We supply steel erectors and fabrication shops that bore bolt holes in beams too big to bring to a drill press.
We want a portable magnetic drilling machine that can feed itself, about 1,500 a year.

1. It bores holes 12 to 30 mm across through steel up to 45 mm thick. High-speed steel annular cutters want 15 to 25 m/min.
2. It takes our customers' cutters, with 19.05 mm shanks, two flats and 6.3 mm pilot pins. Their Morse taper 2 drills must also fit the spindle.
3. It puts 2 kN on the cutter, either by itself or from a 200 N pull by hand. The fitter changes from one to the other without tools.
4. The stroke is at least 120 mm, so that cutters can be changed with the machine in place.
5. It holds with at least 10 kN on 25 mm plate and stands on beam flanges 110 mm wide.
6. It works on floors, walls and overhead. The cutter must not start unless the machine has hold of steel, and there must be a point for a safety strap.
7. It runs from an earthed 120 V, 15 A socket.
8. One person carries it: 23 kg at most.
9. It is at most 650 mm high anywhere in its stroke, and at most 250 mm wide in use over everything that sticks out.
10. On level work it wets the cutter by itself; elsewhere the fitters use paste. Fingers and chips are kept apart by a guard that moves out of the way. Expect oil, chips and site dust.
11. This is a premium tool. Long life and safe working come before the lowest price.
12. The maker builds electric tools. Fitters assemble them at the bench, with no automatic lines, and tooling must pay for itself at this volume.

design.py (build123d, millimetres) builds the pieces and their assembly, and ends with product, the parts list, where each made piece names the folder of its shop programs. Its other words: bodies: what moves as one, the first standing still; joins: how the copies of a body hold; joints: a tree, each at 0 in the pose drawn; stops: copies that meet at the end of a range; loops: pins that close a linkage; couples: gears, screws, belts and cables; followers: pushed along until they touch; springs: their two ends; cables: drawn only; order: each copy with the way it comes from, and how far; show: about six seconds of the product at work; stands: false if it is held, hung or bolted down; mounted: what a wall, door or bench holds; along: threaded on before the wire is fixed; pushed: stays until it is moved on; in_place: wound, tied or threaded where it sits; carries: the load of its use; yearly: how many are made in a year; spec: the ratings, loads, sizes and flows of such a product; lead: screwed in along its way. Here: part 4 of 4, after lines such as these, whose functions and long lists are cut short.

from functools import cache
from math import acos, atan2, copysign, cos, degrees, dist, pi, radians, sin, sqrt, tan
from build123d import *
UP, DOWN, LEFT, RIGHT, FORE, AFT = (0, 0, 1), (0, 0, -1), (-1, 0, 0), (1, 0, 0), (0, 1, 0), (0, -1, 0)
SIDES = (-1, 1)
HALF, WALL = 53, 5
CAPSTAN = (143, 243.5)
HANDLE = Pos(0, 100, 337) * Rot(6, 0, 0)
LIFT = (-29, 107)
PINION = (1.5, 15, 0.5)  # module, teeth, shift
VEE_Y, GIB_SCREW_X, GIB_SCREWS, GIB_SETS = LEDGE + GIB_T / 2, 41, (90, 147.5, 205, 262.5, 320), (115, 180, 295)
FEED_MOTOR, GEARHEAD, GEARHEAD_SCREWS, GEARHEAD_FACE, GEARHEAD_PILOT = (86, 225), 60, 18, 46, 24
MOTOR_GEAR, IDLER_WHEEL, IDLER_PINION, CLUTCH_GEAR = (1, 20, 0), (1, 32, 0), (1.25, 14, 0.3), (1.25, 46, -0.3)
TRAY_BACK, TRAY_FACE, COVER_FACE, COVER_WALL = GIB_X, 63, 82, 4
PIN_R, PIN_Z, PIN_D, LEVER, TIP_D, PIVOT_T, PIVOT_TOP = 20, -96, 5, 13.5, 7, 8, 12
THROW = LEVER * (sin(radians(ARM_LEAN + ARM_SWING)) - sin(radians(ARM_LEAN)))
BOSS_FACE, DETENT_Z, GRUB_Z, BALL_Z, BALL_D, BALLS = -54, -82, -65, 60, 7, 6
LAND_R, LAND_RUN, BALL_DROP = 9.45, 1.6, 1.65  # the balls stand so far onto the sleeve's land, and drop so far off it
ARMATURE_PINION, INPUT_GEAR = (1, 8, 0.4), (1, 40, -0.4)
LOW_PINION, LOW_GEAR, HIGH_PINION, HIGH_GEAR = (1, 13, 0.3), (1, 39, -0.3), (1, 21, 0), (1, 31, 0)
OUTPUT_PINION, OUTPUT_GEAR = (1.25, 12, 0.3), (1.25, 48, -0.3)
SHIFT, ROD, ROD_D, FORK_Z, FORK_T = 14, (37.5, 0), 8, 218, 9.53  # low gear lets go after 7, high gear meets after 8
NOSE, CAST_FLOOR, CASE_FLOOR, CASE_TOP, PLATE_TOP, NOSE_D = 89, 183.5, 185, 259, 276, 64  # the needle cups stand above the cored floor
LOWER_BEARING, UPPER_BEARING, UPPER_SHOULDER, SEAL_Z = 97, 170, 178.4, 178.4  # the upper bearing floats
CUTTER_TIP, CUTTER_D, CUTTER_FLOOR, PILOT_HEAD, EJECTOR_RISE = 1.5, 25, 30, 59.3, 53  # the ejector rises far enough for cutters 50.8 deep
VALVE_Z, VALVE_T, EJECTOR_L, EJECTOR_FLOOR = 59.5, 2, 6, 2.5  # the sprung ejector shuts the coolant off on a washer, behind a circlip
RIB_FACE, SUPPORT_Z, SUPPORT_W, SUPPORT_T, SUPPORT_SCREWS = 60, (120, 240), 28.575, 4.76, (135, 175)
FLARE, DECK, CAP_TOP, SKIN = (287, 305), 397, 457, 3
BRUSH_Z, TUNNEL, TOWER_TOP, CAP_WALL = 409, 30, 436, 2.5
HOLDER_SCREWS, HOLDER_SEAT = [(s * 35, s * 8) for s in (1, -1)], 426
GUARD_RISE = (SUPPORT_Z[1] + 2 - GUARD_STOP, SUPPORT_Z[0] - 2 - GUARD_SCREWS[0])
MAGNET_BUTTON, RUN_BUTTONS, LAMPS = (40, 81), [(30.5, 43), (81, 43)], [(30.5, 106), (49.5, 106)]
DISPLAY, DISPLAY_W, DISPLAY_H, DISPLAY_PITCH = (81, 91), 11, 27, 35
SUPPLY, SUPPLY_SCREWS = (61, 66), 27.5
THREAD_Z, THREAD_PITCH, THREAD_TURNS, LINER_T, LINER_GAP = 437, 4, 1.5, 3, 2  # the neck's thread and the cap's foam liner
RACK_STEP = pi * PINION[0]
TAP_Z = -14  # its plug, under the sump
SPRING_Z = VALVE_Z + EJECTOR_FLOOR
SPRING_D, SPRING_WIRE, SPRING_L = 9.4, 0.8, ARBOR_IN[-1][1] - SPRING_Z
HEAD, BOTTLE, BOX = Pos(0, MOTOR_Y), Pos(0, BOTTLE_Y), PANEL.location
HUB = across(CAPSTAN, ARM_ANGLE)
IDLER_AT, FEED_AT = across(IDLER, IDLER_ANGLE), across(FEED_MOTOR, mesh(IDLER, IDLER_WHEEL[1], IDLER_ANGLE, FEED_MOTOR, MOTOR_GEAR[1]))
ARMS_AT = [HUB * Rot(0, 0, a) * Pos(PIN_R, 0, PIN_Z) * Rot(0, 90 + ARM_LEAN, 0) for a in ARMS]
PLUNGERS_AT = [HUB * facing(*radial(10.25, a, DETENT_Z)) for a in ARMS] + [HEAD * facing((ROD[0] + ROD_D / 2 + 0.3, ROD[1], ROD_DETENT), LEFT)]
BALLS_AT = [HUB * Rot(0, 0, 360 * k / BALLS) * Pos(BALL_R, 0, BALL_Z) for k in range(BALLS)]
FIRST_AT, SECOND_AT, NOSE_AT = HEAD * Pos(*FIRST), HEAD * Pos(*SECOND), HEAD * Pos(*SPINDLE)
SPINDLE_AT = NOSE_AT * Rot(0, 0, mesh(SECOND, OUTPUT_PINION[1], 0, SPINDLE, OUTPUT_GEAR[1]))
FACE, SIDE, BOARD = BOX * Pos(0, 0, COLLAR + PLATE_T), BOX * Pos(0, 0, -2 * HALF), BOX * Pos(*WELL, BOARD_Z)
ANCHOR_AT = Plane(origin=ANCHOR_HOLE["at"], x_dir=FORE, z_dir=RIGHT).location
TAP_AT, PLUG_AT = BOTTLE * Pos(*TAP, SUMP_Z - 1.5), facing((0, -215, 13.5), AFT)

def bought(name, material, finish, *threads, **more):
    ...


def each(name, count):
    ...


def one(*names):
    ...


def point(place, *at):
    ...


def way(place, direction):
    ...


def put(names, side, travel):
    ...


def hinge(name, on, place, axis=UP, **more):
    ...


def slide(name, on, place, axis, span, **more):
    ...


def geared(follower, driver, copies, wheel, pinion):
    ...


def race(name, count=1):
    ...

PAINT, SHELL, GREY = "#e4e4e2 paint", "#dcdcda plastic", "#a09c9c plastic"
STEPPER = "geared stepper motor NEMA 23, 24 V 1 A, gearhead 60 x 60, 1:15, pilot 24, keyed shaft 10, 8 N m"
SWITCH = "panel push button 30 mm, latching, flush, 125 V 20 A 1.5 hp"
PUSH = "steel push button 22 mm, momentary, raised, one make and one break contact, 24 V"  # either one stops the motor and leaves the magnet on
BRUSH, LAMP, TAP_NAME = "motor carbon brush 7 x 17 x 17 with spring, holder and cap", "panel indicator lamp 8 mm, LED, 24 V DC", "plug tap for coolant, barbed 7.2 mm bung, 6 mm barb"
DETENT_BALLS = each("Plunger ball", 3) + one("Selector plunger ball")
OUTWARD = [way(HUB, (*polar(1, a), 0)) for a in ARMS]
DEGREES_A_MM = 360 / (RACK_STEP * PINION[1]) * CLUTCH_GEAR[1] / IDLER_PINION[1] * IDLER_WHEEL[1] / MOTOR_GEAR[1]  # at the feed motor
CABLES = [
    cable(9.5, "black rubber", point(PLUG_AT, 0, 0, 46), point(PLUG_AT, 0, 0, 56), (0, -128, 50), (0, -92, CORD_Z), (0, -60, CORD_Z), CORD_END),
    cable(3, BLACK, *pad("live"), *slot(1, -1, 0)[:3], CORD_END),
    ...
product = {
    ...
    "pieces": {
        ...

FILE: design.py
        "Coil": bought("magnet coil 54 V DC 28 W, potted in epoxy", "copper", "black plastic", grams=360),
        "Feed motor": bought(STEPPER, "steel", PAINT, *[(False, 4, 0.7, [s * GEARHEAD_SCREWS, t * GEARHEAD_SCREWS, GEARHEAD_FACE], [s * GEARHEAD_SCREWS, t * GEARHEAD_SCREWS, GEARHEAD_FACE - 11]) for s in SIDES for t in SIDES], grams=1400),
        "Feed motor shaft": bought(STEPPER, "steel", "steel", grams=30),
        "Field": bought("field of a universal motor 120 V 1680 W, 87 x 50 stack, with thermal cut-out", "silicon steel", "grey steel", grams=1250),
        "Armature": bought("armature of the same universal motor, 16000 rpm, with fan and hardened pinion", "steel", "steel", grams=1000),
        "Brush holder": bought(BRUSH, "bakelite", SHELL, (False, 3, 0.5, [*HOLDER_SCREWS[0], BRUSH_Z + 9], [*HOLDER_SCREWS[0], BRUSH_Z + 3])),
        "Brush": bought(BRUSH, "carbon", "black"), "Brush cap": bought(BRUSH, "bakelite", GREY),
        "Speed controller": bought("triac speed controller 120 V 16 A, potted, with soft start, suppressor and thumb dial", "PBT", "black plastic", grams=60),
        "Cutter": bought("annular cutter 25 x 25, HSS, Weldon shank 19.05", "hardened tool steel", "bright steel"),
        "Pilot": bought("pilot pin 6.3 for annular cutters", "hardened steel", "bright steel"),
        "Hose barb": bought("hose barb M5, for 5 mm bore", "brass", "brass", (True, 5, 0.8, [0, 0, 0], [0, 0, -5])),
        "Magnet switch": bought(SWITCH, "stainless steel 304", "stainless steel", (True, 30, 1, [0, 0, 0], [0, 0, -16]), grams=40),
        "Magnet button": bought(SWITCH, "stainless steel 304", "stainless steel", grams=6),
        "Magnet switch nut": bought(SWITCH, "brass", "nickel", (False, 30, 1, [0, 0, 0], [0, 0, 3])),

        "Run switch": bought(PUSH, "stainless steel 304", "stainless steel", (True, 22, 1, [0, 0, 0], [0, 0, -16]), grams=25),
        "Run button": bought(PUSH, "stainless steel 304", "stainless steel", grams=4),
        "Run switch nut": bought(PUSH, "brass", "nickel", (False, 22, 1, [0, 0, 0], [0, 0, 3])),
        "Lamp": bought(LAMP, "brass", "nickel", (True, 8, 0.75, [0, 0, 0], [0, 0, -16]), grams=5),
        "Lamp nut": bought(LAMP, "brass", "nickel", (False, 8, 0.75, [0, 0, 0], [0, 0, 2])),
        "Load display": bought("LED bar module, 10 segments, 5 V, serial input", "PC", "black plastic", *[(False, 3, 0.5, [0, s * DISPLAY_PITCH / 2, 0], [0, s * DISPLAY_PITCH / 2, -6]) for s in SIDES], grams=10),
        "Power supply": bought("power supply 24 V DC 25 W, for 120 V mains, in a metal case", "aluminium", "aluminium", *[(False, 3, 0.5, [0, s * SUPPLY_SCREWS, 0], [0, s * SUPPLY_SCREWS, 3]) for s in SIDES], grams=170),  # screws may enter by 2
        "Cord guard": bought("cable gland M20 x 1.5 with spiral bend guard, cable 7 to 13 mm, nylon", "PA6", SHELL, (True, 20, 1.5, [0, 0, 0], [0, 0, -11])),
        "Plug": bought("earthed mains plug 120 V 15 A (NEMA 5-15) on a 14 AWG cord", "PVC", "black plastic", grams=40),
        "Earth terminal": bought("earth ring lug M4, crimped, 2.5 mm2", "copper", "tin"),
        "Earth stud": bought("aluminium weld stud for earthing, M4 x 10, flange 9", "aluminium 5052-H32", "aluminium", (True, 4, 0.7, [0, 0, 2], [0, 0, 10])),
        "Earth washer": bought("spring lock washer M4, DIN 127 B, 4.1 x 7.6 x 0.9", "spring steel", "zinc steel"),
        "Cable clip": bought("nylon P-clip 8 mm, 10 wide, M4, black", "PA6", "black plastic", flexible=True),
        "Cable tie": bought("nylon cable tie, 4.8 wide, closed on 8 mm", "PA6", "black plastic", flexible=True),
        "Cable sleeve": bought("long rubber grommet for a 12 mm hole, 12 x 8.5, 14.5 mm panel", "rubber", "black rubber"),
        "Tap grommet": bought("tank grommet for a 10 mm hole, 6.5 bore, 2 mm wall, NBR", "rubber NBR", "black rubber"),
        "Cap liner": bought("cap liner, PE foam ring 50 x 40 x 3", "foam", "white foam"),
        "Vent valve": bought("umbrella valve 14, stem 4, for a 2.5 mm wall, NBR, opens at 5 mbar", "rubber NBR", "black rubber"),
        "Cable bush": bought("rubber grommet for a 12 mm hole, 12 x 8.5, 5 mm panel", "rubber", "black rubber"),
        "Bottle nut": bought("blind knurled heat-set insert M4 for plastics, tapered, 7 x 7.5, flange 9", "brass", "brass", (False, 4, 0.7, [0, 0, 0.8], [0, 0, -6])),
        "Tap": bought(TAP_NAME, "acetal (POM)", SHELL), "Tap lever": bought(TAP_NAME, "acetal (POM)", SHELL),
    },
    "bodies": {
        "frame": ["Frame-1"],
        "eye": ["Anchor ring-1"],
        "head": one("Slide", "Rack", "Stop screw", "Gear case", "Spindle seal", "Upper bearing outer", "Lower bearing outer", "Nose circlip", "Gear plate",
                    "Fan bearing outer", "Top bearing outer", "Field", "Motor casing", "Speed controller", "Motor cap", "Coolant ring", "Ring stay", "Hose barb",
                    "Guard support", "Guard felt", "Selector plunger", "Bearing sleeve", "Cable sleeve", "Earth terminal-3", "Earth washer-3", "Earth screw-3",
                    "Air baffle", "Cable clip", "Chain end-2", "Clip screw-2", "Clip screw-3")
        + [c for name, count in (("Rack screw", 3), ("Head screw", 6), ("Needle bearing", 4), ("Dowel", 2), ("Field screw", 2), ("Case screw", 4), ("Brush holder", 2), ("Brush", 2),
                                 ("Brush cap", 2), ("Holder screw", 2), ("Controller screw", 2), ("Cap screw", 4), ("Ring seal", 2), ("Support screw", 2)) for c in each(name, count)],
        "capstan": one("Capstan spindle", "Hub", "Hub cover", "Circlip 30-1") + [c for name in ("Hub set screw", "Hub cover screw", "Pivot pin", "Plunger") for c in each(name, 3)],
        **{f"arm {k}": [f"Pivot-{k}", f"Arm-{k}", f"Grip-{k}"] for k in (1, 2, 3)},
        "clutch": one("Clutch shaft", "Clutch sleeve", "Sleeve washer", "Sleeve screw"),
        **{f"ball {k}": [f"Clutch ball-{k}"] for k in range(1, BALLS + 1)},
        **{f"detent {k + 1}": [ball] for k, ball in enumerate(DETENT_BALLS)},
        "clutch gear": ["Clutch gear-1"],
        "idler": one("Idler pinion", "Idler wheel") + each("Idler bearing inner", 2),
        "feed": one("Feed motor shaft", "Motor key", "Motor gear", "Gear set screw"),
        "armature": one("Armature", "Fan bearing inner", "Top bearing inner"),
        "first shaft": one("First shaft", "First key", "Input gear"),
        "second shaft": one("Second shaft", "Second key"),
        "double gear": ["Double gear-1"],
        "selector": one("Selector", "Selector seal", "Selector screw", "Selector rod", "Fork"),
        "spindle": one("Spindle", "Spindle key", "Output gear", "Circlip 18-1", "Circlip 25-1", "Upper bearing inner", "Lower bearing inner", "Arbor", "Circlip 30-2", "Cutter",
                       "Valve washer", "Arbor circlip") + each("Cutter screw", 2),
        "pilot": ["Pilot-1"], "ejector": one("Ejector", "Pilot spring"), "cap": one("Bottle cap", "Cap liner", "Vent valve"),
        "guard": one("Guard", "Guard channel", "Guard screw") + each("Guard stop screw", 2),
        "magnet button": ["Magnet button-1"], "forward": ["Run button-1"], "reverse": ["Run button-2"], "tap": ["Tap lever-1"],
    },
    "joins": [
        *[[potted, "Magnet-1", "glue"] for potted in each("Coil", 2) + each("Reed switch", 2)], ["Selector seal-1", "Selector-1", "glue"],
        *[[nut, "Bottle-1", "press"] for nut in each("Bottle nut", 4)],
        ["Earth stud-1", "Panel plate-1", "weld"], ["Earth stud-2", "Side plate-1", "weld"],
        ["Cable bush-1", "Frame-1", "snap"], ["Cable sleeve-1", "Slide-1", "snap"], ["Tap grommet-1", "Bottle-1", "snap"], ["Lead grommet-1", "Control box-1", "snap"], ["Vent valve-1", "Bottle cap-1", "snap"],
        ["Arbor-1", "Spindle-1", "press"],  # a self-holding taper, let go with a drift
        *[[*one(a, b), "press"] for a, b in (
            ("Left bush", "Frame"), ("Right bush", "Frame"), ("Idler bearing outer-1", "Frame"), ("Idler bearing outer-2", "Feed cover"),
            ("Idler bearing inner-1", "Idler pinion"), ("Idler bearing inner-2", "Idler pinion"), ("Idler wheel", "Idler pinion"),
            ("Spindle seal", "Gear case"), ("Lower bearing outer", "Gear case"), ("Upper bearing inner", "Spindle"), ("Lower bearing inner", "Spindle"),
            ("Needle bearing-1", "Gear case"), ("Needle bearing-2", "Gear case"), ("Needle bearing-3", "Gear plate"), ("Needle bearing-4", "Gear plate"),
            ("Dowel-1", "Gear case"), ("Dowel-2", "Gear case"), ("Fan bearing outer", "Gear plate"), ("Top bearing outer", "Bearing sleeve"), ("Bearing sleeve", "Motor casing"),
            ("Fan bearing inner", "Armature"), ("Top bearing inner", "Armature"),
            ("Cover dowel-1", "Frame"), ("Cover dowel-2", "Frame"), ("Cap liner", "Bottle cap"), ("Tap", "Tap grommet"), *[(f"Pivot pin-{k}", "Hub") for k in (1, 2, 3)], *[(f"Grip-{k}", f"Arm-{k}") for k in (1, 2, 3)])],
    ],
    "joints": [
        slide("head", "frame", Pos(0, VEE_Y, CAPSTAN[1]), UP, LIFT, holds_by=["Gib-2", "Slide-1"]),
        hinge("feed", "frame", FEED_AT * Pos(0, 0, HALF), range=[z * DEGREES_A_MM for z in LIFT]),
        hinge("idler", "frame", IDLER_AT * Pos(0, 0, TRAY_FACE)),
        hinge("clutch gear", "frame", HUB * Pos(0, 0, BALL_Z)),
        hinge("capstan", "frame", HUB),
        hinge("eye", "frame", ANCHOR_AT),
        slide("clutch", "capstan", HUB, UP, (0, THROW), holds_by=["Plunger ball-1", "Clutch shaft-1"]),
        *[hinge(f"arm {k + 1}", "capstan", place, FORE) for k, place in enumerate(ARMS_AT)],
        *[slide(f"ball {k + 1}", "capstan", place, LEFT, (0, BALL_DROP)) for k, place in enumerate(BALLS_AT)],
        *[slide(f"detent {k + 1}", "capstan" if k < 3 else "head", place, UP, (0, 1)) for k, place in enumerate(PLUNGERS_AT)],
        hinge("armature", "head", HEAD * Pos(0, 0, CASE_TOP)),
        hinge("first shaft", "head", FIRST_AT * Pos(0, 0, FORK_Z)),
        hinge("second shaft", "head", SECOND_AT * Pos(0, 0, FORK_Z)),
        slide("double gear", "second shaft", SECOND_AT * Pos(0, 0, FORK_Z), UP, (0, SHIFT)),
        slide("selector", "head", HEAD * Pos(*ROD, FORK_Z), UP, (0, SHIFT), holds_by=["Selector plunger ball-1", "Selector rod-1"]),
        hinge("spindle", "head", NOSE_AT * Pos(0, 0, UPPER_BEARING)),
        slide("pilot", "spindle", NOSE_AT * Pos(0, 0, PILOT_HEAD), UP, (0, CUTTER_FLOOR), holds_by="load"),  # the slug pushes it up, until it fills the cutter
        slide("ejector", "spindle", NOSE_AT * Pos(0, 0, VALVE_Z), UP, (0, EJECTOR_RISE)),
        hinge("cap", "frame", BOTTLE * Pos(0, 0, THREAD_Z), type="screw", pitch=THREAD_PITCH, range=[0, 720], comes_out=True, holds_by=["Cap liner-1", "Bottle-1"]),
        slide("guard", "head", HEAD * Pos(0, RIB_FACE, SUPPORT_Z[0]), UP, GUARD_RISE, holds_by=["Guard felt-1", "Guard channel-1"], after={"feed": LIFT[1] * DEGREES_A_MM}),
        *[slide(name, "frame", FACE * Pos(*p), DOWN, (0, 2.5)) for name, p in zip(("magnet button", "forward", "reverse"), (MAGNET_BUTTON, *RUN_BUTTONS))],
        hinge("tap", "frame", TAP_AT * Pos(0, 0, TAP_Z), LEFT, range=[0, 90], holds_by=["Tap lever-1", "Tap-1"]),
    ],
    "stops": [
        *[{"joint": "head", "at": z, "between": ["Stop screw-1", "Frame-1"]} for z in LIFT],
        {"joint": "clutch", "at": 0, "between": ["Clutch shaft-1", "Hub cover-1"]}, {"joint": "clutch", "at": THROW, "between": ["Clutch shaft-1", "Capstan spindle-1"]},
        *[{"joint": "guard", "at": z, "between": [screw, "Guard support-1"]} for z, screw in zip(GUARD_RISE, each("Guard stop screw", 2)[::-1])],
        {"joint": "pilot", "at": 0, "between": ["Pilot-1", "Cutter-1"]},
        {"joint": "ejector", "at": 0, "between": ["Ejector-1", "Valve washer-1"]}, {"joint": "ejector", "at": EJECTOR_RISE, "between": ["Ejector-1", "Arbor-1"]},
        *[{"joint": "selector", "at": z, "between": ["Selector-1", "Gear case-1"]} for z in (0, SHIFT)],
    ],
    "loops": [
        *[{"between": ["clutch", f"arm {k + 1}"], "type": "slot", "at": point(place, 0, 0, -LEVER), "axis": way(place, FORE), "along": OUTWARD[k]} for k, place in enumerate(ARMS_AT)],
    ],
    "couples": [
        geared("idler", "feed", ("Idler wheel", "Motor gear"), IDLER_WHEEL, MOTOR_GEAR),
        geared("clutch gear", "idler", ("Clutch gear", "Idler pinion"), CLUTCH_GEAR, IDLER_PINION),
        {"follows": "capstan", "drive": "clutch gear", "ratio": 1, "between": ["Clutch ball-1", "Clutch gear-1"]},  # only with the arms pushed in; else the gear idles and the hand feeds
        {"follows": "head", "drive": "capstan", "ratio": RACK_STEP * PINION[1] / 360, "between": ["Rack-1", "Capstan spindle-1"]},
        geared("first shaft", "armature", ("Input gear", "Armature"), INPUT_GEAR, ARMATURE_PINION),
        geared("second shaft", "first shaft", ("Double gear", "First shaft"), LOW_GEAR, LOW_PINION),  # with the selector up, the pair of 21 and 31 teeth drives instead
        {"follows": "double gear", "drive": "selector", "ratio": 1, "between": ["Double gear-1", "Fork-1"]},
        geared("spindle", "second shaft", ("Output gear", "Second shaft"), OUTPUT_GEAR, OUTPUT_PINION),
    ],
    "followers": [
        *[{"joint": f"ball {k}", "between": [f"Clutch ball-{k}", "Clutch sleeve-1"], "pushed": True} for k in range(1, BALLS + 1)],
        {"joint": "ejector", "between": ["Ejector-1", "Pilot-1"], "toward": -1},
        *[{"joint": f"detent {k}", "between": [ball, "Clutch shaft-1" if k < 4 else "Selector rod-1"], "toward": -1} for k, ball in enumerate(DETENT_BALLS, 1)],
    ],
    "springs": [{"copy": "Pilot spring-1", "from": ["ejector", point(NOSE_AT, 0, 0, SPRING_Z)], "to": ["spindle", point(NOSE_AT, 0, 0, SPRING_Z + SPRING_L)]}],
    "cables": CABLES,
    "stands": False, "mounted": ["Magnet-1"],  # switched off, it stands on its sole; at work the magnet holds it, to a floor, a wall or overhead
    "carries": [{"on": ["Cutter-1"], "newtons": 2000, "way": list(UP)}],
    "spec": {
        "size": [None, None, CAP_TOP], "grams": 20000, "volts": 120, "watts": 1744,
        "work": [{"drive": "feed", "by": "motor", "out": "head", "travel": LIFT[1] - LIFT[0], "newtons": 2000, "rated": 8000}],
        "loads": [*[{"on": "Grip-1", "newtons": 200, "way": list(side)} for side in (FORE, RIGHT)], {"joint": "spindle", "newton_metres": 40}],
        "flows": [{"of": "water", "bar": 0.025, "in": point(TAP_AT, 0, 0, 14), "out": point(TAP_AT, 0, 0, -30), "open": {"tap": 0}, "shut": {"tap": 90}, "bore": 2.5}],
    },

    "order": [
        put("Magnet-1", UP, 40), put(each("Coil", 2), DOWN, 30), put(each("Reed switch", 2), UP, 30), put(one("Anchor bolt", "Anchor ring"), RIGHT, 15), put("Frame-1", UP, 20),
        put(each("Rear magnet screw", 2) + each("Front magnet screw", 2), UP, 50),
        put("Cable bush-1", FORE, 70), {"put": ["Cable tie-1"], "in_place": "tied"}, put("Chain end-1", FORE, 70), put("Clip screw-1", FORE, 75), put("Cord guard-1", AFT, 20),
        *[{"put": [f"Earth {name}-{k}"], "path": [[0, 0, 35], [0, 25, 0], [60, 0, 0]]} for k in (1, 2) for name in ("terminal", "washer", "screw")],
        put("Left bush-1", LEFT, 20), put("Right bush-1", RIGHT, 30),
        put(each("Gib", 2), FORE, 30), put(each("Gib screw", 10), FORE, 25), put(each("Gib set screw", 3), RIGHT, 15), put(each("Gib nut", 3), RIGHT, 10),

        {"group": "head", "steps": [
            put("Gear case-1", UP, 10), put(each("Needle bearing", 2) + each("Dowel", 2), UP, 90),
            {"group": "spindle", "steps": [put("Spindle-1", UP, 10), put(race("Lower"), UP, 115), put("Circlip 25-1", UP, 100), put(race("Upper"), UP, 45)]},
            put("@spindle", DOWN, 125), put("Nose circlip-1", DOWN, 20), put("Spindle seal-1", UP, 90),
            {"put": ["Spindle key-1"], "path": [[4 * v for v in way(SPINDLE_AT, RIGHT)], [0, 0, 80]]}, put("Output gear-1", UP, 80), put("Circlip 18-1", UP, 60),
            {"group": "second shaft", "steps": [put("Second shaft-1", UP, 10), put("Second key-1", RIGHT, 10)]}, put("@second shaft", UP, 90),
            {"group": "shifter", "steps": [put("Selector rod-1", UP, 10), put("Fork-1", UP, 55), put("Double gear-1", LEFT, 30)]}, put("@shifter", UP, 80),
            {"group": "first shaft", "steps": [put("First shaft-1", UP, 10), put("First key-1", RIGHT, 10), put("Input gear-1", UP, 25)]}, put("@first shaft", UP, 95),
            put(one("Selector plunger", "Selector plunger ball"), RIGHT, 20),
            {"group": "selector", "steps": [put("Selector-1", UP, 10), put("Selector seal-1", LEFT, 15)]}, put("@selector", RIGHT, 15), put("Selector screw-1", RIGHT, 30),
            {"group": "plate", "steps": [put("Gear plate-1", UP, 10), put(["Needle bearing-3", "Needle bearing-4"], DOWN, 12), put(race("Fan"), UP, 15),
                                         *[put(f"Earth {name}-3", UP, 20) for name in ("terminal", "washer", "screw")]]}, put("@plate", UP, 15),
            put("Armature-1", UP, 35), put("Air baffle-1", UP, 160), put(race("Top"), UP, 10), put("Bearing sleeve-1", UP, 10),
            {"group": "casing", "steps": [put("Motor casing-1", UP, 10), put("Field-1", DOWN, 110), put(each("Field screw", 2), DOWN, 105)]}, put("@casing", UP, 160),
            put(each("Case screw", 4), DOWN, 55),
            *[put([f"Brush holder-{k}", f"Brush-{k}", f"Brush cap-{k}"], side, 40) for k, side in ((1, RIGHT), (2, LEFT))],
            put(each("Holder screw", 2), UP, 15),
            {"group": "top", "steps": [put("Motor cap-1", UP, 10), {"put": ["Speed controller-1"], "path": [[3.5, 0, 0], [0, 0, -60]]}, put(each("Controller screw", 2), DOWN, 60)]},
            put("@top", UP, 60), put(each("Cap screw", 4), UP, 25),
            {"group": "slide", "steps": [put("Slide-1", UP, 10), put("Rack-1", AFT, 10), put(each("Rack screw", 3), FORE, 15), put("Cable sleeve-1", FORE, 18)]},
            put("@slide", AFT, 10), put(each("Head screw", 6), AFT, 30), put(["Cable clip-1", "Chain end-2"], AFT, 10), put(["Clip screw-2", "Clip screw-3"], AFT, 20),
        ]},
        put("@head", UP, 260), {"put": ["Stop screw-1"], "path": [[0, 25.2, 0], [-50, 0, 0]]},
        {"group": "feed motor", "steps": [put(one("Feed motor", "Feed motor shaft"), UP, 10), put("Motor key-1", way(FEED_AT, RIGHT), 6),
                                          put("Motor gear-1", RIGHT, 20), put("Gear set screw-1", way(FEED_AT, LEFT), 6)]},
        put("@feed motor", LEFT, 130), put(each("Gearhead screw", 4), RIGHT, 25),
        put("Capstan spindle-1", RIGHT, 145),
        {"group": "capstan", "steps": [
            put("Hub-1", UP, 10), put("Clutch shaft-1", LEFT, 180),
            *[step for k, place in enumerate(ARMS_AT) for step in (
                put(f"Pivot-{k + 1}", OUTWARD[k], 30), put(f"Pivot pin-{k + 1}", way(place, FORE), 40), put([f"Plunger-{k + 1}", f"Plunger ball-{k + 1}"], OUTWARD[k], 20))],
            put("Hub cover-1", LEFT, 5), put(each("Hub cover screw", 3), LEFT, 10)]},
        put("@capstan", LEFT, 145), *[put(f"Hub set screw-{k + 1}", out, 14.2) for k, out in enumerate(OUTWARD)],
        put("Clutch sleeve-1", RIGHT, 20), put("Sleeve washer-1", RIGHT, 10), put("Sleeve screw-1", RIGHT, 15),
        *[{"put": [f"Clutch ball-{k + 1}"], "path": [[6 * v for v in way(place, RIGHT)], [15, 0, 0]]} for k, place in enumerate(BALLS_AT)],
        put(race("Idler", 1), RIGHT, 25), put("Clutch gear-1", RIGHT, 20), put("Circlip 30-1", RIGHT, 10),
        {"group": "idler", "steps": [put("Idler pinion-1", UP, 10), put("Idler wheel-1", RIGHT, 15), put(race("Idler", 2), RIGHT, 8)]},
        put("@idler", RIGHT, 25), put(each("Cover dowel", 2), RIGHT, 10), put("Feed cover-1", RIGHT, 20), put(each("Cover screw", 4), RIGHT, 30),
        {"group": "supply", "steps": [
            put("Side plate-1", UP, 10), *[put(f"Earth {name}", LEFT, 12) for name in ("stud-2", "terminal-5", "washer-5", "nut-2")],
            put("Power supply-1", LEFT, 10), put(each("Supply washer", 2), RIGHT, 8), put(each("Supply screw", 2), RIGHT, 8)]},
        put("@supply", RIGHT, 35), put(each("Side screw", 4), RIGHT, 10),
        {"group": "box", "steps": [put("Control box-1", UP, 10), put("Lead grommet-1", UP, 20), put("Control board-1", LEFT, 60), put(each("Board screw", 4), LEFT, 70)]}, put("@box", LEFT, 55),
        {"group": "panel", "steps": [
            put("Panel plate-1", UP, 10), *[put(f"Earth {name}", RIGHT, 12) for name in ("stud-1", "terminal-4", "washer-4", "nut-1")],
            put(one("Magnet switch", "Magnet button"), LEFT, 40), *[put([f"Run switch-{k}", f"Run button-{k}"], LEFT, 40) for k in (1, 2)],
            put(each("Lamp", 2), LEFT, 20), put(["Magnet switch nut-1", *each("Run switch nut", 2), *each("Lamp nut", 2)], RIGHT, 40),
            put("Load display-1", RIGHT, 10), put(each("Display screw", 2), LEFT, 8)]},
        put("@panel", LEFT, 40), put(each("Panel screw", 4), LEFT, 30),
        *[step for k, place in enumerate(ARMS_AT) for step in (put(f"Arm-{k + 1}", way(place, UP), 15), put(f"Grip-{k + 1}", way(place, UP), 80))],
        put("Handle insert-1", way(HANDLE, DOWN), 15), put(each("Insert screw", 2), LEFT, 10), put(["Insert screw-3", "Insert screw-4"], RIGHT, 10),
        {"group": "bottle", "steps": [
            put("Bottle-1", UP, 10), put(each("Bottle nut", 4), FORE, 12), put("Tap grommet-1", DOWN, 8), put(one("Tap", "Tap lever"), DOWN, 12),
            {"group": "cap", "steps": [put("Bottle cap-1", UP, 10), put("Cap liner-1", DOWN, 20), put("Vent valve-1", DOWN, 25)]}, {**put("@cap", UP, 20), "lead": THREAD_PITCH, "at": point(BOTTLE)},
            put(each("Bottle bracket", 2), FORE, 5), put(each("Bottle screw", 4), FORE, 10)]},
        put("@bottle", UP, 70), put(each("Bracket screw", 2), UP, 12),
        {"group": "arbor", "steps": [
            put("Arbor-1", UP, 10),
            {"group": "ring", "steps": [put("Coolant ring-1", UP, 10), put(each("Ring seal", 2), UP, 20), put("Ring stay-1", FORE, 10), put("Hose barb-1", RIGHT, 8)]},
            put("@ring", UP, 105), put("Circlip 30-2", UP, 90), put("Pilot spring-1", DOWN, 114), put("Ejector-1", DOWN, 36),
            put("Valve washer-1", DOWN, 30), put("Arbor circlip-1", DOWN, 30), put("Pilot-1", DOWN, 30), put("Cutter-1", DOWN, 55),
            put("Cutter screw-1", way(SPINDLE_AT, RIGHT), 12), put("Cutter screw-2", way(SPINDLE_AT, FORE), 12)]},
        put("@arbor", DOWN, 80),
        put("Guard support-1", FORE, 10), put(each("Support screw", 2), FORE, 15), put("Guard felt-1", FORE, 8), put("Guard channel-1", UP, 195),
        put("Guard-1", FORE, 110), put(["Guard screw-1", *each("Guard stop screw", 2)], FORE, 14),
        put("Plug-1", UP, 30),
    ],
    "show": [
        {"move": {"feed": 80 * DEGREES_A_MM}, "seconds": 1.5},
        {"move": {"magnet button": 2.5}, "seconds": 0.3}, {"light": True, "seconds": 0.2}, {"move": {"forward": 2.5}, "seconds": 0.2}, {"move": {"forward": 0}, "seconds": 0.2},
        {"move": {"feed": 0, "armature": 43200}, "seconds": 2.2, "steady": True},
        {"move": {"feed": -25 * DEGREES_A_MM, "pilot": 25, "armature": 64800}, "seconds": 1.1, "steady": True},
        {"move": {"feed": 0, "pilot": 0}, "seconds": 0.3}, {"move": {"clutch": THROW}, "seconds": 0.5},
    ],
}
